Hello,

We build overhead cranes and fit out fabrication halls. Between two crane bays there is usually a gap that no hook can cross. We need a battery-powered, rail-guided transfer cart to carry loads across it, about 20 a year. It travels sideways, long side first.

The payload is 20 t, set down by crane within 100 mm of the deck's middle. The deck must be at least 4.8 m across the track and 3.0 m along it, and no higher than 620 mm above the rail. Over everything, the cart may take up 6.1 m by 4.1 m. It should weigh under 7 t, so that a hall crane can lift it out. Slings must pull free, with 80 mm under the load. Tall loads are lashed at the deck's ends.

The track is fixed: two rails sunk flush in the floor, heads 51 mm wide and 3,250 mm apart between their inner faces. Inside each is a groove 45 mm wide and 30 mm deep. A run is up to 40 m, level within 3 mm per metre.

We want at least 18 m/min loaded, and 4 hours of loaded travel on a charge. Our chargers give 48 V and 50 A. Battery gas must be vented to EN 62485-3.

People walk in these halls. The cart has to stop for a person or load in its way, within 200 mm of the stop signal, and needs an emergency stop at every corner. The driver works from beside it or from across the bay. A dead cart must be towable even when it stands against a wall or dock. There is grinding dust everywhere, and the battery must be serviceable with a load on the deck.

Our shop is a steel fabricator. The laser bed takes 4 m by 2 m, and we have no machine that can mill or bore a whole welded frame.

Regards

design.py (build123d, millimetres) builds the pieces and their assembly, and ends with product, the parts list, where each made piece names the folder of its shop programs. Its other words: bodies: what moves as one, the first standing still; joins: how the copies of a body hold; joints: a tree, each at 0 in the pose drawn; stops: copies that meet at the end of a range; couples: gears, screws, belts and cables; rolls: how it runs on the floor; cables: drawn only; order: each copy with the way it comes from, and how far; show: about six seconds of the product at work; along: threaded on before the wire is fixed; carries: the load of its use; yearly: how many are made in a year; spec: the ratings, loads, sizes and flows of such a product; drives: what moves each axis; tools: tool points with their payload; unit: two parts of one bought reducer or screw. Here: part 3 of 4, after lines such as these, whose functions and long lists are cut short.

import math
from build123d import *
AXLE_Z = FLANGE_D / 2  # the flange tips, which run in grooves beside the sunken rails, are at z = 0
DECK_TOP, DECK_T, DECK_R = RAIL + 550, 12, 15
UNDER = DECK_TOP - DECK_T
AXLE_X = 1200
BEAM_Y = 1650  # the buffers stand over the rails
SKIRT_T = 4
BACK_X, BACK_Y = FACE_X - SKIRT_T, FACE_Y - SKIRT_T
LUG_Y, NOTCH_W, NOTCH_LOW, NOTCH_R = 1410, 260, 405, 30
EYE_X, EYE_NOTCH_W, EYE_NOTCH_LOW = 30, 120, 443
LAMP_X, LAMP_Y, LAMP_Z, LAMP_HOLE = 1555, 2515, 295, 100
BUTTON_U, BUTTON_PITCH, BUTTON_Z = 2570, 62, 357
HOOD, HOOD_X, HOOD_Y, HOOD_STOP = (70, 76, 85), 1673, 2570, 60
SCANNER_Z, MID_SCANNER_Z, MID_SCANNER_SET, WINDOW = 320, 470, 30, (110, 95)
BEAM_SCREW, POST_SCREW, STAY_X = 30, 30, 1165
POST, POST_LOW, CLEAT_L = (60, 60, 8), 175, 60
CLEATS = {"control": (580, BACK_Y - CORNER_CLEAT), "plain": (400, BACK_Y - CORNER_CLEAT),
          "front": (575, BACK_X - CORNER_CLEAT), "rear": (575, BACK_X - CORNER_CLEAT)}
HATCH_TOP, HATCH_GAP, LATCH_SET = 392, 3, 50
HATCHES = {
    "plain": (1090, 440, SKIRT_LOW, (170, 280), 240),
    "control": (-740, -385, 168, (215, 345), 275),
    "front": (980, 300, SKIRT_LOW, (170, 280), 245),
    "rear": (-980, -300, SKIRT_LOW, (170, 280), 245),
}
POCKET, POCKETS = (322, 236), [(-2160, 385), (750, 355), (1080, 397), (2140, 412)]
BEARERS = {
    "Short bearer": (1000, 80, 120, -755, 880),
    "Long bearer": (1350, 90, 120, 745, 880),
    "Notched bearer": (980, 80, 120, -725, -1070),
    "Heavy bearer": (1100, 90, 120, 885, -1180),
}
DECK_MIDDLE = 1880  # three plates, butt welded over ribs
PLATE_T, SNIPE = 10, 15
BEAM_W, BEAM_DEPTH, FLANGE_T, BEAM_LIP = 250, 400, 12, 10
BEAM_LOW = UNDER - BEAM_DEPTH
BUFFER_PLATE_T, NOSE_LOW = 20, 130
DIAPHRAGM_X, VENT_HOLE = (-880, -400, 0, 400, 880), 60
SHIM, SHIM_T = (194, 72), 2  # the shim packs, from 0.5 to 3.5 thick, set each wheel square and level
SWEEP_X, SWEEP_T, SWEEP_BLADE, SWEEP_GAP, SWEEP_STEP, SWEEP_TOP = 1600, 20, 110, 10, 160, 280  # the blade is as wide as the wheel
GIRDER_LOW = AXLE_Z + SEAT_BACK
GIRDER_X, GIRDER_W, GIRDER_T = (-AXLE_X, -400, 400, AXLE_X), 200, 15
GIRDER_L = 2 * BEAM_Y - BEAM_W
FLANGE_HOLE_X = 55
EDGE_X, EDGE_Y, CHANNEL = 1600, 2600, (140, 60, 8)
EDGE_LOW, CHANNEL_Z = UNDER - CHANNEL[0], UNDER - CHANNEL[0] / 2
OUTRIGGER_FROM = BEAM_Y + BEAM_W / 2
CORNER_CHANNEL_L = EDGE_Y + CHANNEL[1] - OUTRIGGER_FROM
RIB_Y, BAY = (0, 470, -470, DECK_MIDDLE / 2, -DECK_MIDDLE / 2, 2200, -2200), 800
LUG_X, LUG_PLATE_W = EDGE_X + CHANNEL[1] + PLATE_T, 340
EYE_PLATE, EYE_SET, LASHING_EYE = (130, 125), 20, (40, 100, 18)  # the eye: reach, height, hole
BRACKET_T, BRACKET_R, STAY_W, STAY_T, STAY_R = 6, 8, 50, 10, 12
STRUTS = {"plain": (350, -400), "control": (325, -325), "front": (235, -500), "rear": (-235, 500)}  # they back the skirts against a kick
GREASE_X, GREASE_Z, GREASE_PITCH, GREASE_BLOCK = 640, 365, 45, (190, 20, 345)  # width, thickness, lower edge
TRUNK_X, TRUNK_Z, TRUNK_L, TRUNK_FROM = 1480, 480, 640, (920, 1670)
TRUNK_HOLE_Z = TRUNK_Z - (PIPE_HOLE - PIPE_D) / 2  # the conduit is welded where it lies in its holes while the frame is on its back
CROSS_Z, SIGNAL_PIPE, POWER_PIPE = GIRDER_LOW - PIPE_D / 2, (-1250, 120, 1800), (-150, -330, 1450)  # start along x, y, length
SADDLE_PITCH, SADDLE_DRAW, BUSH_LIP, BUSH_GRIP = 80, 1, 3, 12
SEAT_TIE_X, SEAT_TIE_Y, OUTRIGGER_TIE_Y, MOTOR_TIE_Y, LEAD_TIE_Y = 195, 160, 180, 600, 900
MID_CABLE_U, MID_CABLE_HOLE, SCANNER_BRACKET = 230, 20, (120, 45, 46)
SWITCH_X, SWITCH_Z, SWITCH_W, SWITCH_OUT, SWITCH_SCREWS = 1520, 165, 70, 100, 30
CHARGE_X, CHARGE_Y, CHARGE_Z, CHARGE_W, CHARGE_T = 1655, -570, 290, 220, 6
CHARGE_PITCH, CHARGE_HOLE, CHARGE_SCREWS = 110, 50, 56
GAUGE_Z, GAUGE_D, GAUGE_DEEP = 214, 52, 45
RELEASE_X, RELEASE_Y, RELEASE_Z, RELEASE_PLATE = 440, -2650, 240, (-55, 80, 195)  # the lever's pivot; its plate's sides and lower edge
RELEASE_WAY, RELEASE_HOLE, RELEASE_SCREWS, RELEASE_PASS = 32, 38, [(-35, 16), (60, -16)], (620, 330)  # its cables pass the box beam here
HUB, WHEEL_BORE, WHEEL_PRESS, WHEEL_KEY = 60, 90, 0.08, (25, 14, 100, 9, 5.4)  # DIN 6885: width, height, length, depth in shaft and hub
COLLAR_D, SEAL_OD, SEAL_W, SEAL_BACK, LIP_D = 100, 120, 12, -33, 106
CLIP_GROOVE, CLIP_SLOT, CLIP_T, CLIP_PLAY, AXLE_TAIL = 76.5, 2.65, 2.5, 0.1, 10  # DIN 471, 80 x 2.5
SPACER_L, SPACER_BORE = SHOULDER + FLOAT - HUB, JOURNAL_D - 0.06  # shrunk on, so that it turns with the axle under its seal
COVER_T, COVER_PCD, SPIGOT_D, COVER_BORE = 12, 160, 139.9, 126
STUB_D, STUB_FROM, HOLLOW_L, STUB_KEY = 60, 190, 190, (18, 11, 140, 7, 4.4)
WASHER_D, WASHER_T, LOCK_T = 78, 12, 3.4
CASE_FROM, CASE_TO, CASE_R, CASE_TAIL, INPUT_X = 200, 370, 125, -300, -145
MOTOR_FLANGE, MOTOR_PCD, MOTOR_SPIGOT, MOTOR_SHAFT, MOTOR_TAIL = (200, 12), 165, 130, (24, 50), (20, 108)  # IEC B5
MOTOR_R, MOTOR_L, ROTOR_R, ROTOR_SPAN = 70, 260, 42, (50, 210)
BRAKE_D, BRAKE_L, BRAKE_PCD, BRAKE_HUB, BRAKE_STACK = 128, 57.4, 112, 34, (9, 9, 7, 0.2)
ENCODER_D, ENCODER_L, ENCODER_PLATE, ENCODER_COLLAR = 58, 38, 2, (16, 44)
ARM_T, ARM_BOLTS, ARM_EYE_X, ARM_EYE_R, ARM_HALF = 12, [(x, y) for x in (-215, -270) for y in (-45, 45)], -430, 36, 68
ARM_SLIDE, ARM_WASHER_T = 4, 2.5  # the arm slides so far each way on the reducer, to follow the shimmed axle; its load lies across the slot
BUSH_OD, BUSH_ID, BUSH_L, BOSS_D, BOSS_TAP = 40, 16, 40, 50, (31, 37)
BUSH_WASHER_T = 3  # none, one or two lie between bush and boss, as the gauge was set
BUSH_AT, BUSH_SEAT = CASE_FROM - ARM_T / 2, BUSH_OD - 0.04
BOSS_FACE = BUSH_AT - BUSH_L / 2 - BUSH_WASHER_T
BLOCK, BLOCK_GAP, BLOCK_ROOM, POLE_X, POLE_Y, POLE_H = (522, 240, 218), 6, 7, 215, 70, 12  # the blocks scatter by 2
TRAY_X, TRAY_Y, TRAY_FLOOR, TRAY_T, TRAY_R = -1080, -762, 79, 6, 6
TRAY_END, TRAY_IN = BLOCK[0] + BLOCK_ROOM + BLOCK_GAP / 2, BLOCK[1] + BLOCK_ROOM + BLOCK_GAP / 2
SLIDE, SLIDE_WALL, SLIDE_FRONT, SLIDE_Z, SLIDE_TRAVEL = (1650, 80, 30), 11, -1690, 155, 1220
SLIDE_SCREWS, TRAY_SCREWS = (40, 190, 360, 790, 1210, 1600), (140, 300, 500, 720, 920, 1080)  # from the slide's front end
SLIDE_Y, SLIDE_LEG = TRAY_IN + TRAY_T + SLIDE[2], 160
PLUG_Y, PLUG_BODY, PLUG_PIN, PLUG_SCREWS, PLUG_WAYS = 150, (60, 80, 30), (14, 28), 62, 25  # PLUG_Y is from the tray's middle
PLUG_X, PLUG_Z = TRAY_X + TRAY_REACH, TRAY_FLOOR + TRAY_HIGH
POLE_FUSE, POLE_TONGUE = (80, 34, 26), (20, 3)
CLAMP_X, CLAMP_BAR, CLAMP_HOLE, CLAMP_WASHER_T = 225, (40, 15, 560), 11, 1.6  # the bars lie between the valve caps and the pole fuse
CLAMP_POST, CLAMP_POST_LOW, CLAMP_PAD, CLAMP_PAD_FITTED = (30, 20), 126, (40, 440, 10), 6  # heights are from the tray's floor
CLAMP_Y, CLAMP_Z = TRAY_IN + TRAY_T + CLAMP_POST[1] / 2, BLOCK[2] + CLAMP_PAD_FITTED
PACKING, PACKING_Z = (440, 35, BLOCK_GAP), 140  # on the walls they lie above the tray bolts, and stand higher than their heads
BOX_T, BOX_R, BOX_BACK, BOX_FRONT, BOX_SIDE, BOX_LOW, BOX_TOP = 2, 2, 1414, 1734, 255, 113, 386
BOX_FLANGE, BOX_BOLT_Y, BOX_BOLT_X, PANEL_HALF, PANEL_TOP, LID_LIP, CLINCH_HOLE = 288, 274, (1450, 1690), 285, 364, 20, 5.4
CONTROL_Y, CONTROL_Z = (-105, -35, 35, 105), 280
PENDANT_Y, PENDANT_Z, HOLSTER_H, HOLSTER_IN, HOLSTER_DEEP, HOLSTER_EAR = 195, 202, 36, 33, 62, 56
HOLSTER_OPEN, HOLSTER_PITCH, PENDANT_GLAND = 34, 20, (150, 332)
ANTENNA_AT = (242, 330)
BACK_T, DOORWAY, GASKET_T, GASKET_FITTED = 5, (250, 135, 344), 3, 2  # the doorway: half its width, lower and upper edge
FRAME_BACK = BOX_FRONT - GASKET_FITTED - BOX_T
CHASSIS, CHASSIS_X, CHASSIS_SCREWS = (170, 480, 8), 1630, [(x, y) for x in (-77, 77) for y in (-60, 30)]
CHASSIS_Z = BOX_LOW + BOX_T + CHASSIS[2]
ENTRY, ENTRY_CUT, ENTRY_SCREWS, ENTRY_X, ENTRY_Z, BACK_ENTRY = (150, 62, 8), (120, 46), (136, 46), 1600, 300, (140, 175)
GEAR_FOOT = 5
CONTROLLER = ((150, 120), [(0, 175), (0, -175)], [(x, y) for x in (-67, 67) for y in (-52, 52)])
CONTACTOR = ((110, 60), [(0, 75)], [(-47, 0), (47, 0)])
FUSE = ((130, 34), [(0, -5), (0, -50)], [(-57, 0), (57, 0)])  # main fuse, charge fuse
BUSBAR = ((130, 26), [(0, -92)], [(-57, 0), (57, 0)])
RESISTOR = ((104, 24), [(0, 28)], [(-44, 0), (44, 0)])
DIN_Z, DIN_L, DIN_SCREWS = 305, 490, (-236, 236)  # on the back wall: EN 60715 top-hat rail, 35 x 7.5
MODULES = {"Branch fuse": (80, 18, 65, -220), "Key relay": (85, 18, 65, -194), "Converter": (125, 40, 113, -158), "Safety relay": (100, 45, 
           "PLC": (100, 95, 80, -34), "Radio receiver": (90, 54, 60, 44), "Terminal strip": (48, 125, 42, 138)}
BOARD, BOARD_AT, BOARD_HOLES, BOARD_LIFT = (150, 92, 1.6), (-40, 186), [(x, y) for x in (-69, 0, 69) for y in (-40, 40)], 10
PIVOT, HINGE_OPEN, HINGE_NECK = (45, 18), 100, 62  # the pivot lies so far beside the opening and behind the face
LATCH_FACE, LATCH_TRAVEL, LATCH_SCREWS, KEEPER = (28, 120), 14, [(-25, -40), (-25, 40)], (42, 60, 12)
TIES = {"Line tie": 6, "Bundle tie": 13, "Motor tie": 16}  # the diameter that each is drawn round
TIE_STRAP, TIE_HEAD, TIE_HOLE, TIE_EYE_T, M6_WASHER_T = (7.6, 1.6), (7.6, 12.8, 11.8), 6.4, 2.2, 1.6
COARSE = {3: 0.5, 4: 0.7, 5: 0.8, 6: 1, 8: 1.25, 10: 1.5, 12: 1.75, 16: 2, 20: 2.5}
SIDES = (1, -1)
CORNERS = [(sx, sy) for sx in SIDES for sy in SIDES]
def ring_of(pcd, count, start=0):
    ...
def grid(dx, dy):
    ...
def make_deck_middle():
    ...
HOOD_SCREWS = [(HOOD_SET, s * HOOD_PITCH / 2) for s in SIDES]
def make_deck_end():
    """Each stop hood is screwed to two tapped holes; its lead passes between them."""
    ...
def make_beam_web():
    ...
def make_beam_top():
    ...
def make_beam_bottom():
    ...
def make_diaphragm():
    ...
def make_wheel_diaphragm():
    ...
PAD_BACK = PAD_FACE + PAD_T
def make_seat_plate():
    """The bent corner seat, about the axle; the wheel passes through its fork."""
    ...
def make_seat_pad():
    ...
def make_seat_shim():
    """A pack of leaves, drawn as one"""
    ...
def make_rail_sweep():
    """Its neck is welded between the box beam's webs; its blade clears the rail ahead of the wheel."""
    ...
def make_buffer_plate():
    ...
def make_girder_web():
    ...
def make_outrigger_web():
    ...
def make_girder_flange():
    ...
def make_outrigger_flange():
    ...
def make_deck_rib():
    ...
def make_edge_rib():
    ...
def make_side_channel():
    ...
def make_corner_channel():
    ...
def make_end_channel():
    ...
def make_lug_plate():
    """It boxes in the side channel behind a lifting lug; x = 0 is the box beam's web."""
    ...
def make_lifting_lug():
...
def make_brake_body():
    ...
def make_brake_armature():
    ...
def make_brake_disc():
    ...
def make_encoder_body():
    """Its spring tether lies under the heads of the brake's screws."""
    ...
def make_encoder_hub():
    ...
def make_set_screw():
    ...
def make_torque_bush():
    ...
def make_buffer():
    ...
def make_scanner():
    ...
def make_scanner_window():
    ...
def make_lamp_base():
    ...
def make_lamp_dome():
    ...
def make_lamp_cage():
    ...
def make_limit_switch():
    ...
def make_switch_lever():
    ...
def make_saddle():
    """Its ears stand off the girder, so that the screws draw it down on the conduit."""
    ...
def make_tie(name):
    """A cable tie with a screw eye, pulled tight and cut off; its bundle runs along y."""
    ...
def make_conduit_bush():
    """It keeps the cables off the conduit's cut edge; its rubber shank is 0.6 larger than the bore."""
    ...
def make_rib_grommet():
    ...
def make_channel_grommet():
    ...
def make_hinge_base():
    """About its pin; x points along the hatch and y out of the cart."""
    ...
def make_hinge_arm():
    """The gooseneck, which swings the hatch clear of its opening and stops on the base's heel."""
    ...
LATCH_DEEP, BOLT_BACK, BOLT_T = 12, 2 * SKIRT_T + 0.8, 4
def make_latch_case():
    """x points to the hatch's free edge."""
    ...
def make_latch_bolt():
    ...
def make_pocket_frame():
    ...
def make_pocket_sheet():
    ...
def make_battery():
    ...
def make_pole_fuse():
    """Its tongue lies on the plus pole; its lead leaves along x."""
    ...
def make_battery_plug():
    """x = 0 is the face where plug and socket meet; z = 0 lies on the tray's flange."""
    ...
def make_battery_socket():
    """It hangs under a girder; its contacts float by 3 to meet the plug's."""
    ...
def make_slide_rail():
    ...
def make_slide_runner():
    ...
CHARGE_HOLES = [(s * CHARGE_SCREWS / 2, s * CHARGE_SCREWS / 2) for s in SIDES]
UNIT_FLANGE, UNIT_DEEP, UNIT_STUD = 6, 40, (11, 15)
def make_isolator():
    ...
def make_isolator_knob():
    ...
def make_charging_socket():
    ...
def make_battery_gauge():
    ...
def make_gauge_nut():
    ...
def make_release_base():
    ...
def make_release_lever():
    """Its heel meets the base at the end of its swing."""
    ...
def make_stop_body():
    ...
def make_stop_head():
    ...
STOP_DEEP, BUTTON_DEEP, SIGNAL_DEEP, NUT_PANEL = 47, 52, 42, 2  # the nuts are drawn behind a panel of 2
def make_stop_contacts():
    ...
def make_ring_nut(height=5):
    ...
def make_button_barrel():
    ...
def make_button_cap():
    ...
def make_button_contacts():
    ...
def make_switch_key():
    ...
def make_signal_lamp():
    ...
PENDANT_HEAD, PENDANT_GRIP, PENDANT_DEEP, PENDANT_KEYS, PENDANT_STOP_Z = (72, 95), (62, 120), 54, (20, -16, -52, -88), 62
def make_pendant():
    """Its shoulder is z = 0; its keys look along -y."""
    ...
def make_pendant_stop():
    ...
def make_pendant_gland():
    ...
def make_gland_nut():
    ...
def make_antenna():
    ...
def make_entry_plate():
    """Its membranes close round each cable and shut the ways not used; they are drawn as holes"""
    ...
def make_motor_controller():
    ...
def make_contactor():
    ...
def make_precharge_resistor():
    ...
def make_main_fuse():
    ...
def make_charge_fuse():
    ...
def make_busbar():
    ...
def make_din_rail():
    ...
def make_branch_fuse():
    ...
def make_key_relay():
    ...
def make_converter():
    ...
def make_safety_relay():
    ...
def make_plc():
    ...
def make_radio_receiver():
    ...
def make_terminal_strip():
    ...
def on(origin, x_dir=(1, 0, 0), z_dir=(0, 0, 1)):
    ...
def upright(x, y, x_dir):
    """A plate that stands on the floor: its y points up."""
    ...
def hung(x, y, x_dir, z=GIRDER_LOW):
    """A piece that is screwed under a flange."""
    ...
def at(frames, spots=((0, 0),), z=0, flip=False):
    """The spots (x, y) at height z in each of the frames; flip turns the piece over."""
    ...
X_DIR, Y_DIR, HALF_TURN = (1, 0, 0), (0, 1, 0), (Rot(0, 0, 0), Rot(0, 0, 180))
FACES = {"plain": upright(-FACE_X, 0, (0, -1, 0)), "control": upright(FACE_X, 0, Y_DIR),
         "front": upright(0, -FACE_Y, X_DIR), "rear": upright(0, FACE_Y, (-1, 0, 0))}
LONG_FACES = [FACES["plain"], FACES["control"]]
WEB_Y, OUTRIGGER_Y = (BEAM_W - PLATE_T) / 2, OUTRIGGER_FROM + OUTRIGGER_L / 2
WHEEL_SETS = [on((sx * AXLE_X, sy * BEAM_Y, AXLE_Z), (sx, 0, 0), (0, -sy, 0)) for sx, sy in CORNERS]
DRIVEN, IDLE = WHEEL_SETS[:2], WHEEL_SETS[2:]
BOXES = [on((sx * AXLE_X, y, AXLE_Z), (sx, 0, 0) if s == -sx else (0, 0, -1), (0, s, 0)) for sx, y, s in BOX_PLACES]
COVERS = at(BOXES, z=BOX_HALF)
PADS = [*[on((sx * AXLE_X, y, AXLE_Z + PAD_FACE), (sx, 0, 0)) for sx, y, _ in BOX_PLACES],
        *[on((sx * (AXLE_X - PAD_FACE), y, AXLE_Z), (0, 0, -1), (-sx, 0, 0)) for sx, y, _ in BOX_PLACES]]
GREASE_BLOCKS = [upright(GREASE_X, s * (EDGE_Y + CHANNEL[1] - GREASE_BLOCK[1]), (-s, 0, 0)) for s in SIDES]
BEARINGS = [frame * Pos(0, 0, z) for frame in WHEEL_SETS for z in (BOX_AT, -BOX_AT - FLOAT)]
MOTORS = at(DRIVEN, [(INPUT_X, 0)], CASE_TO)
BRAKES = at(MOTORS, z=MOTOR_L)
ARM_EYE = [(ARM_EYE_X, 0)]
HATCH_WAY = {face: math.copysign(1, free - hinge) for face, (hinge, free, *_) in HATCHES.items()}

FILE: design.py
DOORS = [FACES[face] * on((hinge, 0, -SKIRT_T / 2), (HATCH_WAY[face], 0, 0), (0, 0, HATCH_WAY[face])) for face, (hinge, *_) in HATCHES.items()]
HINGES = [FACES[face] * on((hinge - HATCH_WAY[face] * PIVOT[0], z, -PIVOT[1]), (HATCH_WAY[face], 0, 0), (0, -HATCH_WAY[face], 0))
          for face, (hinge, _, _, heights, _) in HATCHES.items() for z in heights]
LATCHES = [FACES[face] * on((free - HATCH_WAY[face] * LATCH_SET, z, 0), (HATCH_WAY[face], 0, 0)) for face, (_, free, _, _, z) in HATCHES.items()]

CORNER_SCANNERS = at(LONG_FACES, [(s * BEAM_Y, SCANNER_Z) for s in SIDES])
MID_SCANNERS = at(LONG_FACES, [(0, MID_SCANNER_Z)], -MID_SCANNER_SET)
HOODS = [on((sx * HOOD_X, sy * HOOD_Y, DECK_TOP), (sx, 0, 0)) for sx, sy in CORNERS]
STOPS = [hood * Plane.YZ.offset(HOOD[0] / 2).location * Pos(0, HOOD_STOP) for hood in HOODS]
PANEL = upright(BOX_FRONT + BOX_T, 0, Y_DIR)
KEY_SWITCH, SIGNAL_LAMP, *PANEL_BUTTONS = at([PANEL], [(y, CONTROL_Z) for y in CONTROL_Y])
WHITE, GREEN, RED = (at(LONG_FACES, [(BUTTON_U + k * BUTTON_PITCH, BUTTON_Z)]) for k in (-1, 0, 1))
CORNER_BUTTONS = [*WHITE, *GREEN, *RED]
LAMPS = at([turn * Pos(LAMP_X, -LAMP_Y) for turn in HALF_TURN], z=EDGE_LOW - PLATE_T, flip=True)
SWITCH_BRACKETS = [turn * upright(SWITCH_X, BEAM_Y + BEAM_W / 2, (-1, 0, 0)) for turn in HALF_TURN]
SWITCHES = at(SWITCH_BRACKETS, [(0, SWITCH_Z)], SWITCH_OUT + BRACKET_T)
SWITCH_BACKS = at(SWITCHES, [(s * SWITCH_SCREWS / 2, 0) for s in SIDES], -BRACKET_T, flip=True)
ISOLATOR, SOCKET = at([upright(CHARGE_X, CHARGE_Y, Y_DIR)], [(s * CHARGE_PITCH / 2, CHARGE_Z) for s in SIDES])
GAUGE = upright(CHARGE_X, CHARGE_Y, Y_DIR) * Pos(0, GAUGE_Z)
RELEASE = upright(RELEASE_X, RELEASE_Y, X_DIR) * Pos(0, RELEASE_Z)
SADDLES = [on((x + FLANGE_HOLE_X, y, GIRDER_LOW), Y_DIR, (0, 0, -1)) for start, y, length in (SIGNAL_PIPE, POWER_PIPE)
           for x in GIRDER_X if start < x + FLANGE_HOLE_X < start + length]
INNER_TIES, OUTER_TIES = ([hung(sx * (AXLE_X + SEAT_TIE_X), sy * (BEAM_Y - s * SEAT_TIE_Y), (sx, 0, 0), AXLE_Z + PAD_BACK) for sx, sy in CORNERS]
                          for s in SIDES)
OUTRIGGER_TIES = [hung(x + FLANGE_HOLE_X, s * (OUTRIGGER_Y + OUTRIGGER_TIE_Y), (0, s, 0)) for x in GIRDER_X for s in SIDES]
MOTOR_TIES, LEAD_TIES = ([hung(AXLE_X + FLANGE_HOLE_X, s * y, (0, s, 0)) for s in SIDES] for y in (MOTOR_TIE_Y, LEAD_TIE_Y))
SHEATH_TIES = [hung(GIRDER_X[2] + FLANGE_HOLE_X, y, X_DIR) for y in (MOTOR_TIE_Y, -MOTOR_TIE_Y, -LEAD_TIE_Y)]
TIE_EYES = [*INNER_TIES, *OUTER_TIES, *OUTRIGGER_TIES, *MOTOR_TIES, *LEAD_TIES, *SHEATH_TIES]
TRUNKS = [on((sx * TRUNK_X, sy * y, TRUNK_Z), X_DIR, (0, sy, 0)) for y in TRUNK_FROM for sx, sy in CORNERS]
CROSSINGS = [on((x, y, CROSS_Z), Y_DIR, X_DIR) for x, y, _ in (SIGNAL_PIPE, POWER_PIPE)]
BARE_RIBS = [(-1, RIB_Y[0]), *[(s, y) for s in SIDES for y in RIB_Y[1:3]]]  # edge ribs that cables pass without a conduit
PLUG = Pos(PLUG_X, TRAY_Y + PLUG_Y, PLUG_Z)
SLIDES = [on((SLIDE_FRONT, TRAY_Y + s * SLIDE_Y, SLIDE_Z), X_DIR, (0, -s, 0)) for s in SIDES]
TRAY, BLOCK_X, BLOCK_Y = Pos(TRAY_X, TRAY_Y, TRAY_FLOOR), (BLOCK[0] + BLOCK_GAP) / 2, (BLOCK[1] + BLOCK_GAP) / 2
BLOCKS = [TRAY * Pos(sx * BLOCK_X, sy * BLOCK_Y) * Rot(0, 0, 180 * (sx > 0)) for sx, sy in CORNERS]
CLAMPS = at([TRAY], [(s * CLAMP_X, 0) for s in SIDES], CLAMP_Z)
WALL_PACKING = at([*[TRAY * upright(sx * BLOCK_X, sy * TRAY_IN, (sy, 0, 0)) for sx, sy in CORNERS],
                   *[TRAY * upright(s * TRAY_END, 0, (0, -s, 0)) for s in SIDES]], [(0, PACKING_Z)], PACKING[2] / 2)
GAP_PACKING = at([TRAY * upright(0, 0, Y_DIR), *[TRAY * upright(s * BLOCK_X, 0, X_DIR) for s in SIDES]], [(0, PACKING[1] / 2)])
POLE_FUSE_SEAT = BLOCKS[0] * Pos(POLE_X, -POLE_Y, BLOCK[2] + POLE_H) * Rot(0, 0, 180)
BOX_SEATS = [Pos(x, s * BOX_BOLT_Y, BOX_TOP - BOX_T) * Rot(180, 0, 0) for x in BOX_BOLT_X for s in SIDES]
WALL = upright(BOX_BACK, 0, Y_DIR)
DIN = WALL * Pos(0, DIN_Z) * Rot(0, 0, -90)
ENTRIES = at([*[upright(ENTRY_X, s * BOX_SIDE, (-s, 0, 0)) * Pos(0, ENTRY_Z) for s in SIDES],
              *at([WALL], [BACK_ENTRY], -BACK_T, flip=True)], z=ENTRY[2] / 2)
GEAR = [Pos(CHASSIS_X, 0, CHASSIS_Z)]
PENDANT = PANEL * on((PENDANT_Y, PENDANT_Z + HOLSTER_H / 2, HOLSTER_DEEP / 2 + 0.5), X_DIR, Y_DIR)

PLACES = {
    "Deck middle": [Pos(0, 0, DECK_TOP - DECK_T / 2)],
    "Deck end": at(HALF_TURN, [(0, DECK_MIDDLE / 2)], DECK_TOP - DECK_T / 2),
    "Beam top": [Pos(0, s * BEAM_Y, UNDER - FLANGE_T / 2) for s in SIDES],
    "Beam web": [upright(0, sy * BEAM_Y + s * WEB_Y, X_DIR) for sy, s in CORNERS],
    "Diaphragm": [upright(x, s * BEAM_Y, Y_DIR) for s in SIDES for x in DIAPHRAGM_X],
    "Wheel diaphragm": [upright(sx * AXLE_X, sy * BEAM_Y, Y_DIR) for sx, sy in CORNERS],
    "Beam bottom": [Pos(0, s * BEAM_Y, BEAM_LOW - FLANGE_T / 2) for s in SIDES],
    "Buffer plate": [upright(sx * (BACK_X - BUFFER_PLATE_T / 2), sy * BEAM_Y, (0, sy, 0)) for sx, sy in CORNERS],
    "Torque boss": at(DRIVEN, ARM_EYE, BOSS_FACE),
    "Girder web": [upright(x, 0, Y_DIR) for x in GIRDER_X],
    "Outrigger web": [upright(x, s * OUTRIGGER_Y, Y_DIR) for s in SIDES for x in GIRDER_X],
    "Deck rib": [upright(k * BAY, y, X_DIR) for y in RIB_Y for k in (-1, 0, 1)],
    "Edge rib": [upright(s * AXLE_X, y, (s, 0, 0)) for s in SIDES for y in (*RIB_Y, LUG_Y, -LUG_Y)],
    "Girder flange": [Pos(x, 0, GIRDER_LOW + GIRDER_T / 2) for x in GIRDER_X],
    "Outrigger flange": [Pos(x, s * OUTRIGGER_Y, GIRDER_LOW + GIRDER_T / 2) for s in SIDES for x in GIRDER_X],
    "Seat plate": [on((sx * AXLE_X, sy * BEAM_Y, AXLE_Z), (sx, 0, 0)) for sx, sy in CORNERS],
    "Seat pad": PADS,
    "Rail sweep": [upright(sx * SWEEP_X, sy * BEAM_Y, Y_DIR) for sx, sy in CORNERS],
    "Trunk conduit": TRUNKS,
    "Side channel": [on((s * EDGE_X, 0, CHANNEL_Z), (0, 0, 1), (0, s, 0)) for s in SIDES],
    "Corner channel": [on((sx * EDGE_X, sy * (OUTRIGGER_FROM + CORNER_CHANNEL_L / 2), CHANNEL_Z), (0, 0, 1), (0, sx, 0)) for sx, sy in CORNERS],
    "End channel": [on((0, s * EDGE_Y, CHANNEL_Z), (0, 0, 1), (-s, 0, 0)) for s in SIDES],
    "Lug plate": [upright(sx * (LUG_X - PLATE_T / 2), sy * GIRDER_L / 2, (0, -sy, 0)) for sx, sy in CORNERS],
    "Lifting lug": [upright(sx * LUG_X, sy * LUG_Y, (sx, 0, 0)) for sx, sy in CORNERS],
    "Corner post": [on((sx * BACK_X, sy * BACK_Y, POST_LOW), (-sx, 0, 0) if sx == sy else (0, -sy, 0)) for sx, sy in CORNERS],
    "Skirt cleat": [FACES[face] * on((s * u, UNDER, -SKIRT_T), (0, -1, 0), X_DIR) for face in FACES for u in CLEATS[face] for s in SIDES],
    "Eye plate": [upright(EYE_X, s * (BACK_Y - EYE_SET - PLATE_T / 2), X_DIR) for s in SIDES],
    "Lashing eye": [upright(EYE_X, s * (BACK_Y - EYE_SET), (0, s, 0)) for s in SIDES],
    "Skirt stay": [upright(sx * STAY_X, sy * BACK_Y, (0, sy, 0)) for sx, sy in CORNERS],
    "Skirt strut": [FACES[face] * on((u, 0, -SKIRT_T), (0, 0, 1), (-1, 0, 0)) for face in FACES for u in STRUTS[face]],
    "Slide hanger": [upright(SLIDE_FRONT, TRAY_Y + s * (SLIDE_Y + PLATE_T / 2), X_DIR) for s in SIDES],
    "Grease block": GREASE_BLOCKS,
    "Box hanger": [Pos(BOX_BACK, s * BOX_BOLT_Y, BOX_TOP + BOX_T) for s in SIDES],
    "Lamp plate": at(HALF_TURN, [(LAMP_X, -LAMP_Y)], EDGE_LOW - PLATE_T / 2),
    "Scanner bracket": MID_SCANNERS,
    "Switch bracket": SWITCH_BRACKETS,
    "Charge bracket": [Pos(CHARGE_X, CHARGE_Y)],
    "Release plate": [upright(RELEASE_X, RELEASE_Y + PLATE_T / 2, X_DIR)],
    "Signal conduit": CROSSINGS[:1],
    "Power conduit": CROSSINGS[1:],
    "Conduit bush": [*at([*TRUNKS, *CROSSINGS], flip=True), *at(TRUNKS, z=TRUNK_L),
                     *[start * Pos(0, 0, length) for start, (*_, length) in zip(CROSSINGS, (SIGNAL_PIPE, POWER_PIPE))]],
    "Rib grommet": [*[on((s * TRUNK_X, y, TRUNK_HOLE_Z), X_DIR, Y_DIR) for s, y in BARE_RIBS],
                    *[on((RELEASE_PASS[0], s * WEB_Y - BEAM_Y, RELEASE_PASS[1]), X_DIR, (0, s, 0)) for s in SIDES]],
    "Channel grommet": [on((s * (EDGE_X + CHANNEL[2] / 2), s * MID_CABLE_U, CHANNEL_Z), Y_DIR, (-s, 0, 0)) for s in SIDES],
    "Saddle": SADDLES,
    "Saddle screw": at(SADDLES, [(s * SADDLE_PITCH / 2, 0) for s in SIDES], SADDLE_DRAW + 2),
    "Line tie": [*INNER_TIES, *SHEATH_TIES[:2]],
    "Bundle tie": [*OUTER_TIES, *OUTRIGGER_TIES, *LEAD_TIES, SHEATH_TIES[2]],
    "Motor tie": MOTOR_TIES,
    "Tie washer": at(TIE_EYES, z=TIE_EYE_T),
    "Tie screw": at(TIE_EYES, z=TIE_EYE_T + M6_WASHER_T),

    "Wheel": WHEEL_SETS,
    "Drive axle": DRIVEN,
    "Idle axle": IDLE,
    "Wheel key": [frame * on((WHEEL_BORE / 2 - WHEEL_KEY[3], 0, 0), (0, 0, 1), X_DIR) for frame in DRIVEN],
    "Spacer": at(WHEEL_SETS, z=-HUB - SPACER_L),
    "Bearing box": BOXES,
    "Box seal": at(BOXES, z=SEAL_BACK),
    "Bearing outer": BEARINGS,
    "Bearing inner": BEARINGS,
    "Circlip": [frame * Pos(0, 0, z) for frame in WHEEL_SETS for z in (INNER_GROOVE, OUTER_GROOVE - CLIP_T)],
    "Through cover": COVERS[:4:2],
    "Locating cover": COVERS[4::2],
    "Floating cover": COVERS[1::2],
    "Cover seal": at(COVERS[:4:2], z=LAND_SEAL_BACK, flip=True),

    "Relief valve": at(COVERS, RELIEF_HOLE, COVER_T),
    "Cover bolt": at(COVERS, COVER_HOLES, COVER_T),
    "Grease union": [*[box * NIPPLE_SEAT.location for box in BOXES], *at(GREASE_BLOCKS, GREASE_PORTS, -GREASE_BLOCK[1] / 2, flip=True)],
    "Grease nipple": at(GREASE_BLOCKS, GREASE_PORTS, GREASE_BLOCK[1] / 2),
    "Seat shim": at(PADS, z=-SHIM_T / 2),
    "Seat screw": [box * seat.location for box in BOXES for seat in FOOT_SEATS],

    "Reducer key": [frame * on((STUB_D / 2 - STUB_KEY[3], 0, STUB_KEY_AT), (0, 0, 1), X_DIR) for frame in DRIVEN],
    "Reducer case": DRIVEN,
    "Reducer output": DRIVEN,
    "Reducer input": MOTORS,
    "End washer": at(DRIVEN, z=STUB_FROM + HOLLOW_L),
    "Lock washer": at(DRIVEN, z=STUB_FROM + HOLLOW_L + WASHER_T),
    "Axle bolt": at(DRIVEN, z=STUB_FROM + HOLLOW_L + WASHER_T + LOCK_T),
    "Torque arm": at(DRIVEN, z=CASE_FROM - ARM_T),
    "Arm washer": at(DRIVEN, ARM_BOLTS, CASE_FROM - ARM_T, flip=True),
    "Arm bolt": at(DRIVEN, ARM_BOLTS, CASE_FROM - ARM_T - ARM_WASHER_T, flip=True),
    "Torque bush": at(DRIVEN, ARM_EYE, BUSH_AT - BUSH_L / 2),
    "Torque washer": [*at(DRIVEN, ARM_EYE, BUSH_AT + BUSH_L / 2), *at(DRIVEN, ARM_EYE, BOSS_FACE)],
    "Torque bolt": at(DRIVEN, ARM_EYE, BUSH_AT + BUSH_L / 2 + BUSH_WASHER_T),
    "Motor stator": MOTORS,
    "Motor rotor": MOTORS,
    "Motor screw": at(MOTORS, ring_of(MOTOR_PCD, 4, 45), MOTOR_FLANGE[1]),
    "Brake body": BRAKES,
    "Brake armature": BRAKES,
    "Brake disc": BRAKES,
    "Encoder body": at(BRAKES, z=BRAKE_L),
    "Encoder hub": at(BRAKES, z=BRAKE_L),
    "Set screw": [frame * on((MOTOR_TAIL[0] / 2 + 6, 0, BRAKE_L + ENCODER_COLLAR[1]), Y_DIR, X_DIR) for frame in BRAKES],
    "Brake screw": at(BRAKES, BRAKE_HOLES, BRAKE_L + ENCODER_PLATE),

    "Battery tray": [TRAY],
    "Clamp post": at(CLAMPS, CLAMP_HOLES),
    "Battery packing": [*WALL_PACKING, *GAP_PACKING],
    "Battery": BLOCKS,
    "Clamp bar": CLAMPS,
    "Clamp pad": at(CLAMPS, z=-CLAMP_PAD[2] / 2),
    "Clamp washer": at(CLAMPS, CLAMP_HOLES, CLAMP_BAR[1]),
    "Clamp bolt": at(CLAMPS, CLAMP_HOLES, CLAMP_BAR[1] + CLAMP_WASHER_T),
    "Pole fuse": [POLE_FUSE_SEAT],
    "Pole bolt": at([POLE_FUSE_SEAT], z=POLE_TONGUE[1]),
    "Battery socket": [PLUG],
    "Battery plug": [PLUG],
    "Socket screw": at([PLUG], [(PLUG_BODY[0] / 2, s * PLUG_SCREWS / 2) for s in SIDES], flip=True),
    "Plug screw": at([PLUG], [(-PLUG_BODY[0] / 2, s * PLUG_SCREWS / 2) for s in SIDES], PLUG_BODY[2]),
    "Slide rail": SLIDES,
    "Slide runner": SLIDES,
    "Slide screw": at(SLIDES, [(x, 0) for x in SLIDE_SCREWS], -PLATE_T, flip=True),
    "Tray bolt": at(SLIDES, [(x, 0) for x in TRAY_SCREWS], SLIDE[2] + TRAY_T),
    "Isolator": [ISOLATOR],
    "Isolator knob": [ISOLATOR],
    "Charging socket": [SOCKET],
    "Battery gauge": [GAUGE],
    "Gauge nut": [GAUGE],
    "Release base": [RELEASE],
    "Release lever": [RELEASE],

    "Box body": [Pos(BOX_BACK, 0)],
    "Box back": at([WALL], z=-BACK_T / 2),
    "Box frame": [upright(FRAME_BACK + BOX_T / 2, 0, Y_DIR)],
    "Panel gasket": [upright(FRAME_BACK + BOX_T + GASKET_T / 2, 0, Y_DIR)],
    "Box lid": [Pos(BOX_BACK, 0, BOX_TOP)],
    "Box washer": BOX_SEATS,
    "Box screw": at(BOX_SEATS, z=M6_WASHER_T),
    "Entry plate": ENTRIES,
    "Entry screw": at(ENTRIES, grid(*ENTRY_SCREWS), ENTRY[2] / 2),
    "Antenna": at([PANEL], [ANTENNA_AT]),
    "Antenna nut": at([PANEL], [ANTENNA_AT], -BOX_T, flip=True),
    "Mounting plate": at(GEAR, z=-CHASSIS[2] / 2),
    "Floor screw": at(GEAR, CHASSIS_SCREWS, -CHASSIS[2] - BOX_T, flip=True),
    "Motor controller": at(GEAR, CONTROLLER[1]),
    "Contactor": at(GEAR, CONTACTOR[1]),
    "Precharge resistor": at(GEAR, RESISTOR[1]),
    "Main fuse": at(GEAR, FUSE[1][:1]),
    "Charge fuse": at(GEAR, FUSE[1][1:]),
    "Busbar": at(GEAR, BUSBAR[1]),
    "Gear screw": at(GEAR, GEAR_SCREWS, GEAR_FOOT),
    "DIN rail": [DIN],
    "Rail screw": at([WALL], RAIL_SCREWS, 1),
    **{name: at([DIN], [(0, y)]) for name, (*_, y) in MODULES.items()},
    "Standoff": at([WALL], STANDOFFS),
    "Relay board": at([WALL], [BOARD_AT], BOARD_LIFT),
    "Board screw": at([WALL], STANDOFFS, BOARD_LIFT + BOARD[2]),
    "Front panel": at([PANEL], z=-BOX_T / 2),
    "Holster": [PANEL * Pos(PENDANT_Y, PENDANT_Z) * turn for turn in HALF_TURN],
    "Panel screw": [*at([PANEL], HOLSTER_HOLES, BOX_T), *at([PANEL], PANEL_SPOTS)],
    "Clinch nut": [*at([PANEL], HOLSTER_HOLES, -BOX_T, flip=True), *at([PANEL], PANEL_SPOTS, -2 * BOX_T - GASKET_FITTED, flip=True),
                   *at(ENTRIES[:2], grid(*ENTRY_SCREWS), -ENTRY[2] / 2 - BOX_T, flip=True)],
    "Pendant": [PENDANT],
    "Pendant stop": [PENDANT * Plane.XZ.offset(PENDANT_DEEP / 2).location * Pos(0, PENDANT_STOP_Z)],
    "Pendant gland": at([PANEL], [PENDANT_GLAND]),
    "Gland nut": at([PANEL], [PENDANT_GLAND], -BOX_T),
    "Key switch body": [KEY_SWITCH],
    "Key switch lock": [KEY_SWITCH],
    "Key switch nut": [KEY_SWITCH],
    "Key switch contacts": [KEY_SWITCH],
    "Signal lamp": [SIGNAL_LAMP],
    "Signal lamp nut": [SIGNAL_LAMP],

    "Plain skirt left": [FACES["plain"]],
    "Plain skirt right": [FACES["plain"]],
    "Control skirt left": [FACES["control"]],
    "Control skirt right": [FACES["control"]],
    "Front skirt": [FACES["front"]],
    "Rear skirt": [FACES["rear"]],
    "Skirt screw": [place for face in FACES for place in at([FACES[face]], skirt_screws(face))],
    "Battery hatch": DOORS[:1],
    "Charge hatch": DOORS[1:2],
    "End hatch": DOORS[2:],
    "Hinge base": HINGES,
    "Hinge arm": HINGES,
    "Latch case": LATCHES,
    "Latch bolt": LATCHES,
    "Latch screw": at(LATCHES, LATCH_SCREWS, -SKIRT_T - LATCH_DEEP, flip=True),
    "Keeper": at(LATCHES, [(LATCH_SET - KEEPER[2] + KEEPER[0] / 2, 0)], -1.5 * SKIRT_T),
    "Buffer": at(LONG_FACES, [(s * BEAM_Y, AXLE_Z) for s in SIDES]),
    "Scanner": [*CORNER_SCANNERS, *MID_SCANNERS],
    "Scanner window": [*CORNER_SCANNERS, *MID_SCANNERS],
    "Scanner screw": at(CORNER_SCANNERS, SCANNER_TAPS, 4),
    "Stop hood": HOODS,
    "Hood screw": at(HOODS, HOOD_SCREWS, SKIRT_T),
    "Stop body": STOPS,
    "Stop head": STOPS,
    "Stop nut": at(STOPS, z=NUT_PANEL - SKIRT_T),
    "Stop contacts": STOPS,
    "Button barrel": [*CORNER_BUTTONS, *PANEL_BUTTONS[::-1]],
    "White button": WHITE,
    "Green button": [*GREEN, PANEL_BUTTONS[1]],
    "Red button": [*RED, PANEL_BUTTONS[0]],
    "Button nut": [*at(CORNER_BUTTONS, z=NUT_PANEL - SKIRT_T), *PANEL_BUTTONS[::-1]],
    "Button contacts": [*CORNER_BUTTONS, *PANEL_BUTTONS[::-1]],
    "Lamp base": LAMPS,
    "Lamp dome": LAMPS,
    "Lamp cage": LAMPS,
    "Limit switch": SWITCHES,
    "Switch lever": SWITCHES,
    "Switch washer": SWITCH_BACKS,
    "Switch screw": at(SWITCH_BACKS, z=1),
    "Fitting screw": [*at(LAMPS, LAMP_TAPS, 6), *at([ISOLATOR, SOCKET], CHARGE_HOLES, UNIT_FLANGE),
                      *at([RELEASE], RELEASE_SCREWS, UNIT_FLANGE)],
    "Bracket screw": at(MID_SCANNERS, SCANNER_TAPS, 4),
    "Pocket frame": at([FACES["control"]], POCKETS),
    "Pocket sheet": at([FACES["control"]], POCKETS),
    **{name: [Pos(x, y, DECK_TOP)] for name, (*_, x, y) in BEARERS.items()},
}


def placed(name, piece):
    return [place * piece for place in PLACES[name]]


if __name__ == "__main__":
    assembly = Compound(children=[
        *placed("Deck middle", make_deck_middle()),  # Deck middle
        *placed("Deck end", make_deck_end()),  # Deck end
        *placed("Beam top", make_beam_top()),  # Beam top
        *placed("Beam web", make_beam_web()),  # Beam web
        *placed("Diaphragm", make_diaphragm()),  # Diaphragm
        *placed("Wheel diaphragm", make_wheel_diaphragm()),  # Wheel diaphragm
        *placed("Beam bottom", make_beam_bottom()),  # Beam bottom
        *placed("Buffer plate", make_buffer_plate()),  # Buffer plate
        *placed("Torque boss", make_torque_boss()),  # Torque boss
        *placed("Girder web", make_girder_web()),  # Girder web
        *placed("Outrigger web", make_outrigger_web()),  # Outrigger web
        *placed("Deck rib", make_deck_rib()),  # Deck rib
        *placed("Edge rib", make_edge_rib()),  # Edge rib
        *placed("Girder flange", make_girder_flange()),  # Girder flange
        *placed("Outrigger flange", make_outrigger_flange()),  # Outrigger flange
        *placed("Seat plate", make_seat_plate()),  # Seat plate
        *placed("Seat pad", make_seat_pad()),  # Seat pad
        *placed("Rail sweep", make_rail_sweep()),  # Rail sweep
        *placed("Trunk conduit", make_trunk_conduit()),  # Trunk conduit
        *placed("Side channel", make_side_channel()),  # Side channel
        *placed("Corner channel", make_corner_channel()),  # Corner channel
        *placed("End channel", make_end_channel()),  # End channel
        *placed("Lug plate", make_lug_plate()),  # Lug plate
        *placed("Lifting lug", make_lifting_lug()),  # Lifting lug
        *placed("Corner post", make_corner_post()),  # Corner post
        *placed("Skirt cleat", make_skirt_cleat()),  # Skirt cleat
        *placed("Eye plate", make_eye_plate()),  # Eye plate
        *placed("Lashing eye", make_lashing_eye()),  # Lashing eye
        *placed("Skirt stay", make_skirt_stay()),  # Skirt stay
        *placed("Skirt strut", make_skirt_strut()),  # Skirt strut
        *placed("Slide hanger", make_slide_hanger()),  # Slide hanger
        *placed("Grease block", make_grease_block()),  # Grease block
        *placed("Box hanger", make_box_hanger()),  # Box hanger
        *placed("Lamp plate", make_lamp_plate()),  # Lamp plate
        *placed("Scanner bracket", make_scanner_bracket()),  # Scanner bracket
        *placed("Switch bracket", make_switch_bracket()),  # Switch bracket
        *placed("Charge bracket", make_charge_bracket()),  # Charge bracket
        *placed("Release plate", make_release_plate()),  # Release plate
        *placed("Signal conduit", make_signal_conduit()),  # Signal conduit
        *placed("Power conduit", make_power_conduit()),  # Power conduit
        *placed("Conduit bush", make_conduit_bush()),  # Conduit bush
        *placed("Rib grommet", make_rib_grommet()),  # Rib grommet
        *placed("Channel grommet", make_channel_grommet()),  # Channel grommet
        *placed("Saddle", make_saddle()),  # Saddle
        *placed("Saddle screw", make_screw("Saddle screw")),  # Saddle screw
        *placed("Line tie", make_tie("Line tie")),  # Line tie
        *placed("Bundle tie", make_tie("Bundle tie")),  # Bundle tie
        *placed("Motor tie", make_tie("Motor tie")),  # Motor tie
        *placed("Tie washer", make_m6_washer()),  # Tie washer
        *placed("Tie screw", make_screw("Tie screw")),  # Tie screw
        *placed("Wheel", make_wheel()),  # Wheel
        *placed("Drive axle", make_drive_axle()),  # Drive axle
        *placed("Idle axle", make_idle_axle()),  # Idle axle
        *placed("Wheel key", make_wheel_key()),  # Wheel key
        *placed("Spacer", make_spacer()),  # Spacer
        *placed("Bearing box", make_bearing_box()),  # Bearing box
        *placed("Box seal", make_box_seal()),  # Box seal
        *placed("Bearing outer", make_bearing_outer()),  # Bearing outer
        *placed("Bearing inner", make_bearing_inner()),  # Bearing inner
        *placed("Circlip", make_circlip()),  # Circlip
        *placed("Through cover", make_through_cover()),  # Through cover
        *placed("Locating cover", make_locating_cover()),  # Locating cover
        *placed("Floating cover", make_floating_cover()),  # Floating cover
        *placed("Cover seal", make_cover_seal()),  # Cover seal
        *placed("Relief valve", make_relief_valve()),  # Relief valve
        *placed("Cover bolt", make_screw("Cover bolt")),  # Cover bolt
        *placed("Grease union", make_grease_union()),  # Grease union
        *placed("Grease nipple", make_grease_nipple()),  # Grease nipple
        *placed("Seat shim", make_seat_shim()),  # Seat shim
        *placed("Seat screw", make_screw("Seat screw")),  # Seat screw
        *placed("Reducer key", make_reducer_key()),  # Reducer key
        *placed("Reducer case", make_reducer_case()),  # Reducer case
        *placed("Reducer output", make_reducer_output()),  # Reducer output
        *placed("Reducer input", make_reducer_input()),  # Reducer input
        *placed("End washer", make_end_washer()),  # End washer
        *placed("Lock washer", make_lock_washer()),  # Lock washer
        *placed("Axle bolt", make_screw("Axle bolt")),  # Axle bolt
        *placed("Torque arm", make_torque_arm()),  # Torque arm
        *placed("Arm washer", make_arm_washer()),  # Arm washer
        *placed("Arm bolt", make_screw("Arm bolt")),  # Arm bolt
        *placed("Torque bush", make_torque_bush()),  # Torque bush
        *placed("Torque washer", make_torque_washer()),  # Torque washer
        *placed("Torque bolt", make_screw("Torque bolt")),  # Torque bolt
        *placed("Motor stator", make_motor_stator()),  # Motor stator
        *placed("Motor rotor", make_motor_rotor()),  # Motor rotor
        *placed("Motor screw", make_screw("Motor screw")),  # Motor screw
        *placed("Brake body", make_brake_body()),  # Brake body
        *placed("Brake armature", make_brake_armature()),  # Brake armature
        *placed("Brake disc", make_brake_disc()),  # Brake disc
        *placed("Encoder body", make_encoder_body()),  # Encoder body
        *placed("Encoder hub", make_encoder_hub()),  # Encoder hub
        *placed("Set screw", make_set_screw()),  # Set screw
        *placed("Brake screw", make_screw("Brake screw")),  # Brake screw
        *placed("Battery tray", make_battery_tray()),  # Battery tray
        *placed("Clamp post", make_clamp_post()),  # Clamp post
        *placed("Battery packing", make_battery_packing()),  # Battery packing
        *placed("Battery", make_battery()),  # Battery
        *placed("Clamp bar", make_clamp_bar()),  # Clamp bar
        *placed("Clamp pad", make_clamp_pad()),  # Clamp pad
        *placed("Clamp washer", make_clamp_washer()),  # Clamp washer
        *placed("Clamp bolt", make_screw("Clamp bolt")),  # Clamp bolt
        *placed("Pole fuse", make_pole_fuse()),  # Pole fuse
        *placed("Pole bolt", make_screw("Pole bolt")),  # Pole bolt
        *placed("Battery socket", make_battery_socket()),  # Battery socket
        *placed("Battery plug", make_battery_plug()),  # Battery plug
        *placed("Socket screw", make_screw("Socket screw")),  # Socket screw
        *placed("Plug screw", make_screw("Plug screw")),  # Plug screw
        *placed("Slide rail", make_slide_rail()),  # Slide rail
        *placed("Slide runner", make_slide_runner()),  # Slide runner
        *placed("Slide screw", make_screw("Slide screw")),  # Slide screw
        *placed("Tray bolt", make_screw("Tray bolt")),  # Tray bolt
        *placed("Isolator", make_isolator()),  # Isolator
        *placed("Isolator knob", make_isolator_knob()),  # Isolator knob
        *placed("Charging socket", make_charging_socket()),  # Charging socket
        *placed("Battery gauge", make_battery_gauge()),  # Battery gauge
        *placed("Gauge nut", make_gauge_nut()),  # Gauge nut
        *placed("Release base", make_release_base()),  # Release base
        *placed("Release lever", make_release_lever()),  # Release lever
        *placed("Box body", make_box_body()),  # Box body
        *placed("Box back", make_box_back()),  # Box back
        *placed("Box frame", make_box_frame()),  # Box frame
        *placed("Panel gasket", make_panel_gasket()),  # Panel gasket
        *placed("Box lid", make_box_lid()),  # Box lid
        *placed("Box washer", make_m6_washer()),  # Box washer
        *placed("Box screw", make_screw("Box screw")),  # Box screw
        *placed("Entry plate", make_entry_plate()),  # Entry plate
        *placed("Entry screw", make_screw("Entry screw")),  # Entry screw
        *placed("Antenna", make_antenna()),  # Antenna
        *placed("Antenna nut", make_antenna_nut()),  # Antenna nut
        *placed("Mounting plate", make_mounting_plate()),  # Mounting plate
        *placed("Floor screw", make_screw("Floor screw")),  # Floor screw
        *placed("Motor controller", make_motor_controller()),  # Motor controller
        *placed("Contactor", make_contactor()),  # Contactor
        *placed("Precharge resistor", make_precharge_resistor()),  # Precharge resistor
        *placed("Main fuse", make_main_fuse()),  # Main fuse
        *placed("Charge fuse", make_charge_fuse()),  # Charge fuse
        *placed("Busbar", make_busbar()),  # Busbar
        *placed("Gear screw", make_screw("Gear screw")),  # Gear screw
        *placed("DIN rail", make_din_rail()),  # DIN rail
        *placed("Rail screw", make_screw("Rail screw")),  # Rail screw
        *placed("Branch fuse", make_branch_fuse()),  # Branch fuse
        *placed("Key relay", make_key_relay()),  # Key relay
        *placed("Converter", make_converter()),  # Converter
        *placed("Safety relay", make_safety_relay()),  # Safety relay
        *placed("PLC", make_plc()),  # PLC
        *placed("Radio receiver", make_radio_receiver()),  # Radio receiver
        *placed("Terminal strip", make_terminal_strip()),  # Terminal strip
        *placed("Standoff", make_standoff()),  # Standoff
        *placed("Relay board", make_relay_board()),  # Relay board
        *placed("Board screw", make_screw("Board screw")),  # Board screw
        *placed("Front panel", make_front_panel()),  # Front panel
        *placed("Holster", make_holster()),  # Holster
        *placed("Panel screw", make_screw("Panel screw")),  # Panel screw
        *placed("Clinch nut", make_clinch_nut()),  # Clinch nut
        *placed("Pendant", make_pendant()),  # Pendant
        *placed("Pendant stop", make_pendant_stop()),  # Pendant stop
        *placed("Pendant gland", make_pendant_gland()),  # Pendant gland
        *placed("Gland nut", make_gland_nut()),  # Gland nut
        *placed("Key switch body", make_button_barrel()),  # Key switch body
        *placed("Key switch lock", make_switch_key()),  # Key switch lock
        *placed("Key switch nut", make_ring_nut()),  # Key switch nut
        *placed("Key switch contacts", make_button_contacts()),  # Key switch contacts
        *placed("Signal lamp", make_signal_lamp()),  # Signal lamp
        *placed("Signal lamp nut", make_ring_nut()),  # Signal lamp nut
        *placed("Plain skirt left", make_plain_skirt_left()),  # Plain skirt left
        *placed("Plain skirt right", make_plain_skirt_right()),  # Plain skirt right
        *placed("Control skirt left", make_control_skirt_left()),  # Control skirt left
        *placed("Control skirt right", make_control_skirt_right()),  # Control skirt right
        *placed("Front skirt", make_front_skirt()),  # Front skirt
        *placed("Rear skirt", make_rear_skirt()),  # Rear skirt
        *placed("Skirt screw", make_screw("Skirt screw")),  # Skirt screw
        *placed("Battery hatch", make_battery_hatch()),  # Battery hatch
        *placed("Charge hatch", make_charge_hatch()),  # Charge hatch
        *placed("End hatch", make_end_hatch()),  # End hatch
        *placed("Hinge base", make_hinge_base()),  # Hinge base
        *placed("Hinge arm", make_hinge_arm()),  # Hinge arm
        *placed("Latch case", make_latch_case()),  # Latch case
        *placed("Latch bolt", make_latch_bolt()),  # Latch bolt
        *placed("Latch screw", make_screw("Latch screw")),  # Latch screw
        *placed("Keeper", make_keeper()),  # Keeper
        *placed("Buffer", make_buffer()),  # Buffer
        *placed("Scanner", make_scanner()),  # Scanner
        *placed("Scanner window", make_scanner_window()),  # Scanner window
        *placed("Scanner screw", make_screw("Scanner screw")),  # Scanner screw
        *placed("Stop hood", make_stop_hood()),  # Stop hood
        *placed("Hood screw", make_screw("Hood screw")),  # Hood screw
        *placed("Stop body", make_stop_body()),  # Stop body
        *placed("Stop head", make_stop_head()),  # Stop head
        *placed("Stop nut", make_ring_nut(6)),  # Stop nut
        *placed("Stop contacts", make_stop_contacts()),  # Stop contacts
        *placed("Button barrel", make_button_barrel()),  # Button barrel
        *placed("White button", make_button_cap()),  # White button
        *placed("Green button", make_button_cap()),  # Green button
        *placed("Red button", make_button_cap()),  # Red button
        *placed("Button nut", make_ring_nut()),  # Button nut
        *placed("Button contacts", make_button_contacts()),  # Button contacts
        *placed("Lamp base", make_lamp_base()),  # Lamp base
        *placed("Lamp dome", make_lamp_dome()),  # Lamp dome
        *placed("Lamp cage", make_lamp_cage()),  # Lamp cage
        *placed("Limit switch", make_limit_switch()),  # Limit switch
        *placed("Switch lever", make_switch_lever()),  # Switch lever
        *placed("Switch washer", make_switch_washer()),  # Switch washer
        *placed("Switch screw", make_screw("Switch screw")),  # Switch screw
        *placed("Fitting screw", make_screw("Fitting screw")),  # Fitting screw
        *placed("Bracket screw", make_screw("Bracket screw")),  # Bracket screw
        *placed("Pocket frame", make_pocket_frame()),  # Pocket frame
        *placed("Pocket sheet", make_pocket_sheet()),  # Pocket sheet
        *placed("Short bearer", make_short_bearer()),  # Short bearer
        *placed("Long bearer", make_long_bearer()),  # Long bearer
        *placed("Notched bearer", make_notched_bearer()),  # Notched bearer
        *placed("Heavy bearer", make_heavy_bearer()),  # Heavy bearer
    ])


# ================================================================ Pieces
WHERE = {f"{name}-{k}": place for name, places in PLACES.items() for k, place in enumerate(places, 1)}


def copies(*names):
    return [f"{name}-{k + 1}" for name in names for k in range(len(PLACES[name]))]


def spot(copy, *local):
    return (WHERE[copy] * Pos(*local)).position


def way(copy, *local):
    return [round(v, 4) + 0 for v in spot(copy, *local) - spot(copy)]


def made(material, finish, *names):
    return {name: {"folder": name.lower().replace(" ", "_"), "material": material, "finish": finish} for name in names}


def thread(male, d, pitch, start, end):
    return {"male": male, "d": d, "pitch": pitch, "from": list(start), "to": list(end)}


def tapped(d, spots, z0, z1):
    return [thread(False, d, COARSE[d], (x, y, z0), (x, y, z1)) for x, y in spots]


def bought(name, material, finish, grams, *threads, **more):
    return {"bought": name, "material": material, "finish": finish, "grams": grams, **({"threads": list(threads)} if threads else {}), **more}


STEEL, YELLOW, DARK, GREY, BLUE = "mild steel S235", "#fad412 paint", "#33271f paint", "#c9cbc8 paint", "#2457a6 paint"
FRAME = list(PLACES)[:list(PLACES).index("Signal conduit")]
SKIRTS = {"plain": ["Plain skirt left", "Plain skirt right"],
          "control": ["Control skirt left", "Control skirt right"], "front": ["Front skirt"], "rear": ["Rear skirt"]}
BEARING = "spherical roller bearing 22216, 80 x 140 x 33, with grease groove"
REDUCER = "three-stage helical shaft-mounted reducer 80:1, 1500 N m, hollow shaft 60, IEC 90 B5 input"
MOTOR = "brushless DC motor 48 V 1.5 kW 1500 rpm, IEC 90 B5, with second shaft end"
BRAKE = "spring-applied brake 16 N m, 24 V, bore 20, 128 x 57.4, flange, hand release with cable abutment"
ENCODER = "incremental hollow-shaft encoder 58 mm, bore 20, 1024 lines, 24 V"
STOP = "emergency stop button 22 mm, 40 mm head, twist release, 2 NC"
BUTTON = "industrial push button 22 mm, momentary, flush, 1 NO + 1 NC"
KEYED = "key switch for a 22 mm hole, three positions (radio, off, local), 2 NO each way, 60 V DC 1 A"
PILOT = "signal lamp 22 mm, LED, 24 V AC/DC, red, screw terminals"
BEACON = "caged LED warning beacon with sounder, red, 24 V 8 W"
LASER_EYE = "laser obstacle scanner 24 V 3 W, 0.3 to 3 m, with normally-on stop and fault outputs"
HINGE, LATCH = "concealed weld-on gooseneck hinge, 30 x 10 neck, 150 strap, 100 degrees", "flush slide latch 28 x 120 with detent"
LIMIT, MAIN_SWITCH = "roller lever limit switch, 1 NO + 1 NC, 24 V 3 A", "battery isolator switch 48 V 250 A"
SLEEVE, CONNECTOR = "self-adhesive document pocket A4", "two-pole blind-mating drawer connector 175 A, touch-proof, mated pair"

RUNNER = "heavy telescopic ball slide 80 x 30 x 1650, stroke 1220, 400 kg a pair, locks when in and when out"
RATCHET = "ratchet hand lever for two Bowden cables, stroke 25, with 1 NC contact 24 V 3 A"
MONITOR = "lead-acid discharge indicator 48 V 5 mA, 52 mm, ten lamps, with warning and cut-off contacts 60 V DC 1 A"
STATION = "pendant station, four hold-to-run keys and an emergency stop with 2 NC, 24 V"
BARREL_THREAD, NUT_THREAD = thread(True, 22, 1.5, (0, 0, -1.7), (0, 0, -13)), thread(False, 22, 1.5, (0, 0, -2), (0, 0, -7))

PIECES = {
    **made(STEEL, DARK, *FRAME),
    **made("steel S355", YELLOW, "Deck middle", "Deck end"),
    **made(STEEL, YELLOW, "Buffer plate", "Lug plate", "Lifting lug", "Eye plate", "Lashing eye", "Scanner bracket"),
    **made(STEEL, YELLOW, *(name for names in SKIRTS.values() for name in names), "Battery hatch", "Charge hatch", "End hatch", "Keeper", "Stop hood"),
    **made(STEEL, DARK, "Signal conduit", "Power conduit", "Torque arm", "End washer", "Battery tray", "Clamp post", "Clamp bar"),
    **made(STEEL, "steel", "Seat shim"),
    **made(STEEL, GREY, "Box body", "Box back", "Box frame", "Box lid", "Front panel", "Holster"),
    **made("aluminium 5052-H32", "aluminium", "Mounting plate"),
    **made("alloy steel 42CrMo4", "steel", "Wheel"),  # the casting grade, which hardens
    **made("alloy steel 42CrMo4", "steel", "Drive axle", "Idle axle"),  # the bar is bought quenched and tempered
    **made("steel C45", "steel", "Spacer"),
    **made("steel C45", "blackened steel", "Through cover", "Locating cover", "Floating cover"),
    **made("ductile iron", DARK, "Bearing box"),
    **made("foam", "black rubber", "Panel gasket", "Clamp pad"),
    **made("rubber EPDM", "black rubber", "Battery packing"),
    **made("FR4", "green plastic", "Relay board"),
    **made("pine", "pine", *BEARERS),
    **{name: {"bought": f"{standard} M{d}x{length}"} for name, (standard, d, length) in SCREWS.items()},
    "Set screw": {"bought": "ISO4026 M4x6"},
    "Torque washer": {"bought": "ISO7089 M16"},
    "Arm washer": {"bought": "ISO7089 M12"},
    "Clamp washer": {"bought": "ISO7089 M8"},
    "Box washer": {"bought": "ISO7089 M6"},
    "Tie washer": {"bought": "ISO7089 M6"},
    "Switch washer": {"bought": "ISO7089 M5"},
    "Clinch nut": {"bought": "CLINCH M4"},
    "Antenna nut": {"bought": "ISO4032 M6"},
    "Pendant gland": {"bought": "GLAND M12"},
    "Gland nut": bought("lock nut for cable gland M12 x 1.5", "pa6", "grey plastic", 1, thread(False, 12, 1.5, (0, 0, 0), (0, 0, -5))),
    "Standoff": bought("male-female hexagon standoff M3 x 10 + 6, 5.5 across flats, brass", "brass C360",
                       "brass", 2, thread(True, 3, 0.5, (0, 0, -0.75), (0, 0, -6)), *tapped(3, [(0, 0)], 10, 4)),
    "Saddle": bought("conduit saddle clamp 50 mm", "galvanised steel DX51D", "zinc steel", 55),
    **{name: bought("screw-mount cable tie, strap 7.6 wide, eye for M6, black nylon, holds 540 N", "pa66", "black plastic", 5.1) for name in TIES},
    "Conduit bush": bought("push-in rubber end grommet for 50 mm conduit", "rubber EPDM", "black rubber", 7),
    "Rib grommet": bought("rubber grommet for a 52 mm hole, 52 x 44, 10 mm panel", "rubber EPDM", "black rubber", 16),
    "Channel grommet": bought("rubber grommet for a 20 mm hole, 20 x 12, 8 mm panel", "rubber EPDM", "black rubber", 4),
    "Lock washer": bought("wedge-locking washer pair M20, 21.4 x 30.7 x 3.4", "steel", "zinc steel", 10),
    "Wheel key": bought("parallel key DIN6885 A 25 x 14 x 100, steel C45", "steel C45", "steel", 260),
    "Reducer key": bought("parallel key DIN6885 A 18 x 11 x 140, steel C45", "steel C45", "steel", 212),
    "Bearing outer": bought(BEARING, "bearing steel 100Cr6", "steel", 800),
    "Bearing inner": bought(BEARING, "bearing steel 100Cr6", "steel", 1300),
    "Box seal": bought("rotary shaft seal 100 x 120 x 12, type A, nbr", "rubber NBR", "black rubber", 91),
    "Cover seal": bought("rotary shaft seal 70 x 90 x 10, type A, nbr", "rubber NBR", "black rubber", 55),
    "Circlip": bought("shaft circlip DIN 471 80 x 2.5, groove 76.5 x 2.65", "spring steel", "blackened steel", 28, flexible=True),
    "Grease nipple": bought("grease nipple M10x1, DIN 71412 A, straight", "steel", "zinc steel", 6, thread(True, 10, 1, (0, 0, -5.5), (0, 0, 0))),
    "Relief valve": bought("grease relief valve M10x1, opens at 0.07 to 0.35 bar", "steel", "zinc steel", 6, thread(True, 10, 1, (0, 0, -7), (0, 0, 0))),
    "Grease union": bought("straight cutting-ring union M10x1 for a 6 mm grease line", "steel", "zinc steel", 18,
                           thread(True, 10, 1, (0, 0, -7), (0, 0, 0))),
    "Reducer case": bought(REDUCER, "cast iron", BLUE, 58000, *tapped(12, ARM_BOLTS, CASE_FROM, CASE_FROM + 24),
                           *tapped(10, [(INPUT_X + x, y) for x, y in ring_of(MOTOR_PCD, 4, 45)], CASE_TO, CASE_TO - 24)),
    "Reducer output": bought(REDUCER, "case-hardening steel 16MnCr5", "steel", 18000),
    "Reducer input": bought(REDUCER, "case-hardening steel 16MnCr5", "steel", 3000),
    "Torque bush": bought("bonded rubber bush 16 x 40 x 40", "steel and rubber", "black rubber", 150),
    "Motor stator": bought(MOTOR, "aluminium, steel and copper", BLUE, 15000, *tapped(6, BRAKE_HOLES, MOTOR_L, MOTOR_L - 15)),
    "Motor rotor": bought(MOTOR, "steel", "steel", 7000),
    "Brake body": bought(BRAKE, STEEL, "zinc steel", 2750),
    "Brake armature": bought(BRAKE, STEEL, "steel", 626),
    "Brake disc": bought(BRAKE, "steel hub, aluminium disc with linings", "black plastic", 255),
    "Encoder body": bought(ENCODER, "aluminium", "black paint", 250),
    "Encoder hub": bought(ENCODER, "stainless steel 304", "steel", 80,
                          thread(False, 4, 0.7, (ENCODER_COLLAR[0], 0, ENCODER_COLLAR[1]), (MOTOR_TAIL[0] / 2, 0, ENCODER_COLLAR[1]))),
    "Battery": bought("sealed lead-acid traction battery 12 V 210 Ah", "lead in ABS", "dark grey plastic", 65000,
                      *tapped(8, [(POLE_X, s * POLE_Y) for s in SIDES], BLOCK[2] + POLE_H, BLOCK[2])),
    "Pole fuse": bought("strip fuse 150 A 80 V DC in a covered holder for a battery pole", "copper in pa6", "red plastic", 150),
    "Battery socket": bought(CONNECTOR, "pc", "blue plastic", 320),
    "Battery plug": bought(CONNECTOR, "pc", "blue plastic", 240),
    "Slide rail": bought(RUNNER, "steel", "zinc steel", 15000, *tapped(10, [(x, 0) for x in SLIDE_SCREWS], 0, SLIDE_WALL)),
    "Slide runner": bought(RUNNER, "steel", "zinc steel", 14000, *tapped(8, [(x, 0) for x in TRAY_SCREWS], SLIDE[2], SLIDE_WALL + 1)),
    "Release base": bought(RATCHET, "steel", "zinc steel", 450),
    "Release lever": bought(RATCHET, "steel and pa6", "red plastic", 250),
    "Isolator": bought(MAIN_SWITCH, "pa6", "black plastic", 380),
    "Isolator knob": bought(MAIN_SWITCH, "pa6", "red plastic", 30),
    "Charging socket": bought("charging socket 48 V 50 A with cap and pilot contact", "pa6", "blue plastic", 300),
    "Battery gauge": bought(MONITOR, "pc", "black plastic", 110, thread(True, GAUGE_D, 2, (0, 0, -2), (0, 0, -30))),
    "Gauge nut": bought(MONITOR, "pa6", "grey plastic", 12, thread(False, GAUGE_D, 2, (0, 0, -CHARGE_T), (0, 0, -CHARGE_T - 12))),
    "Entry plate": bought("membrane cable entry plate 150 x 62 with strain relief", "pa6", "grey plastic", 70),
    "Antenna": bought("stub antenna 433 MHz with sealed M6 stud", "pa6", "black plastic", 20, thread(True, 6, 1, (0, 0, 0), (0, 0, -10))),
    "Motor controller": bought("brushless motor controller 48 V, 50 A steady, 100 A peak, with safe torque off, 24 V logic supply and link-charged contact",
                               "aluminium", "black paint", 1300),
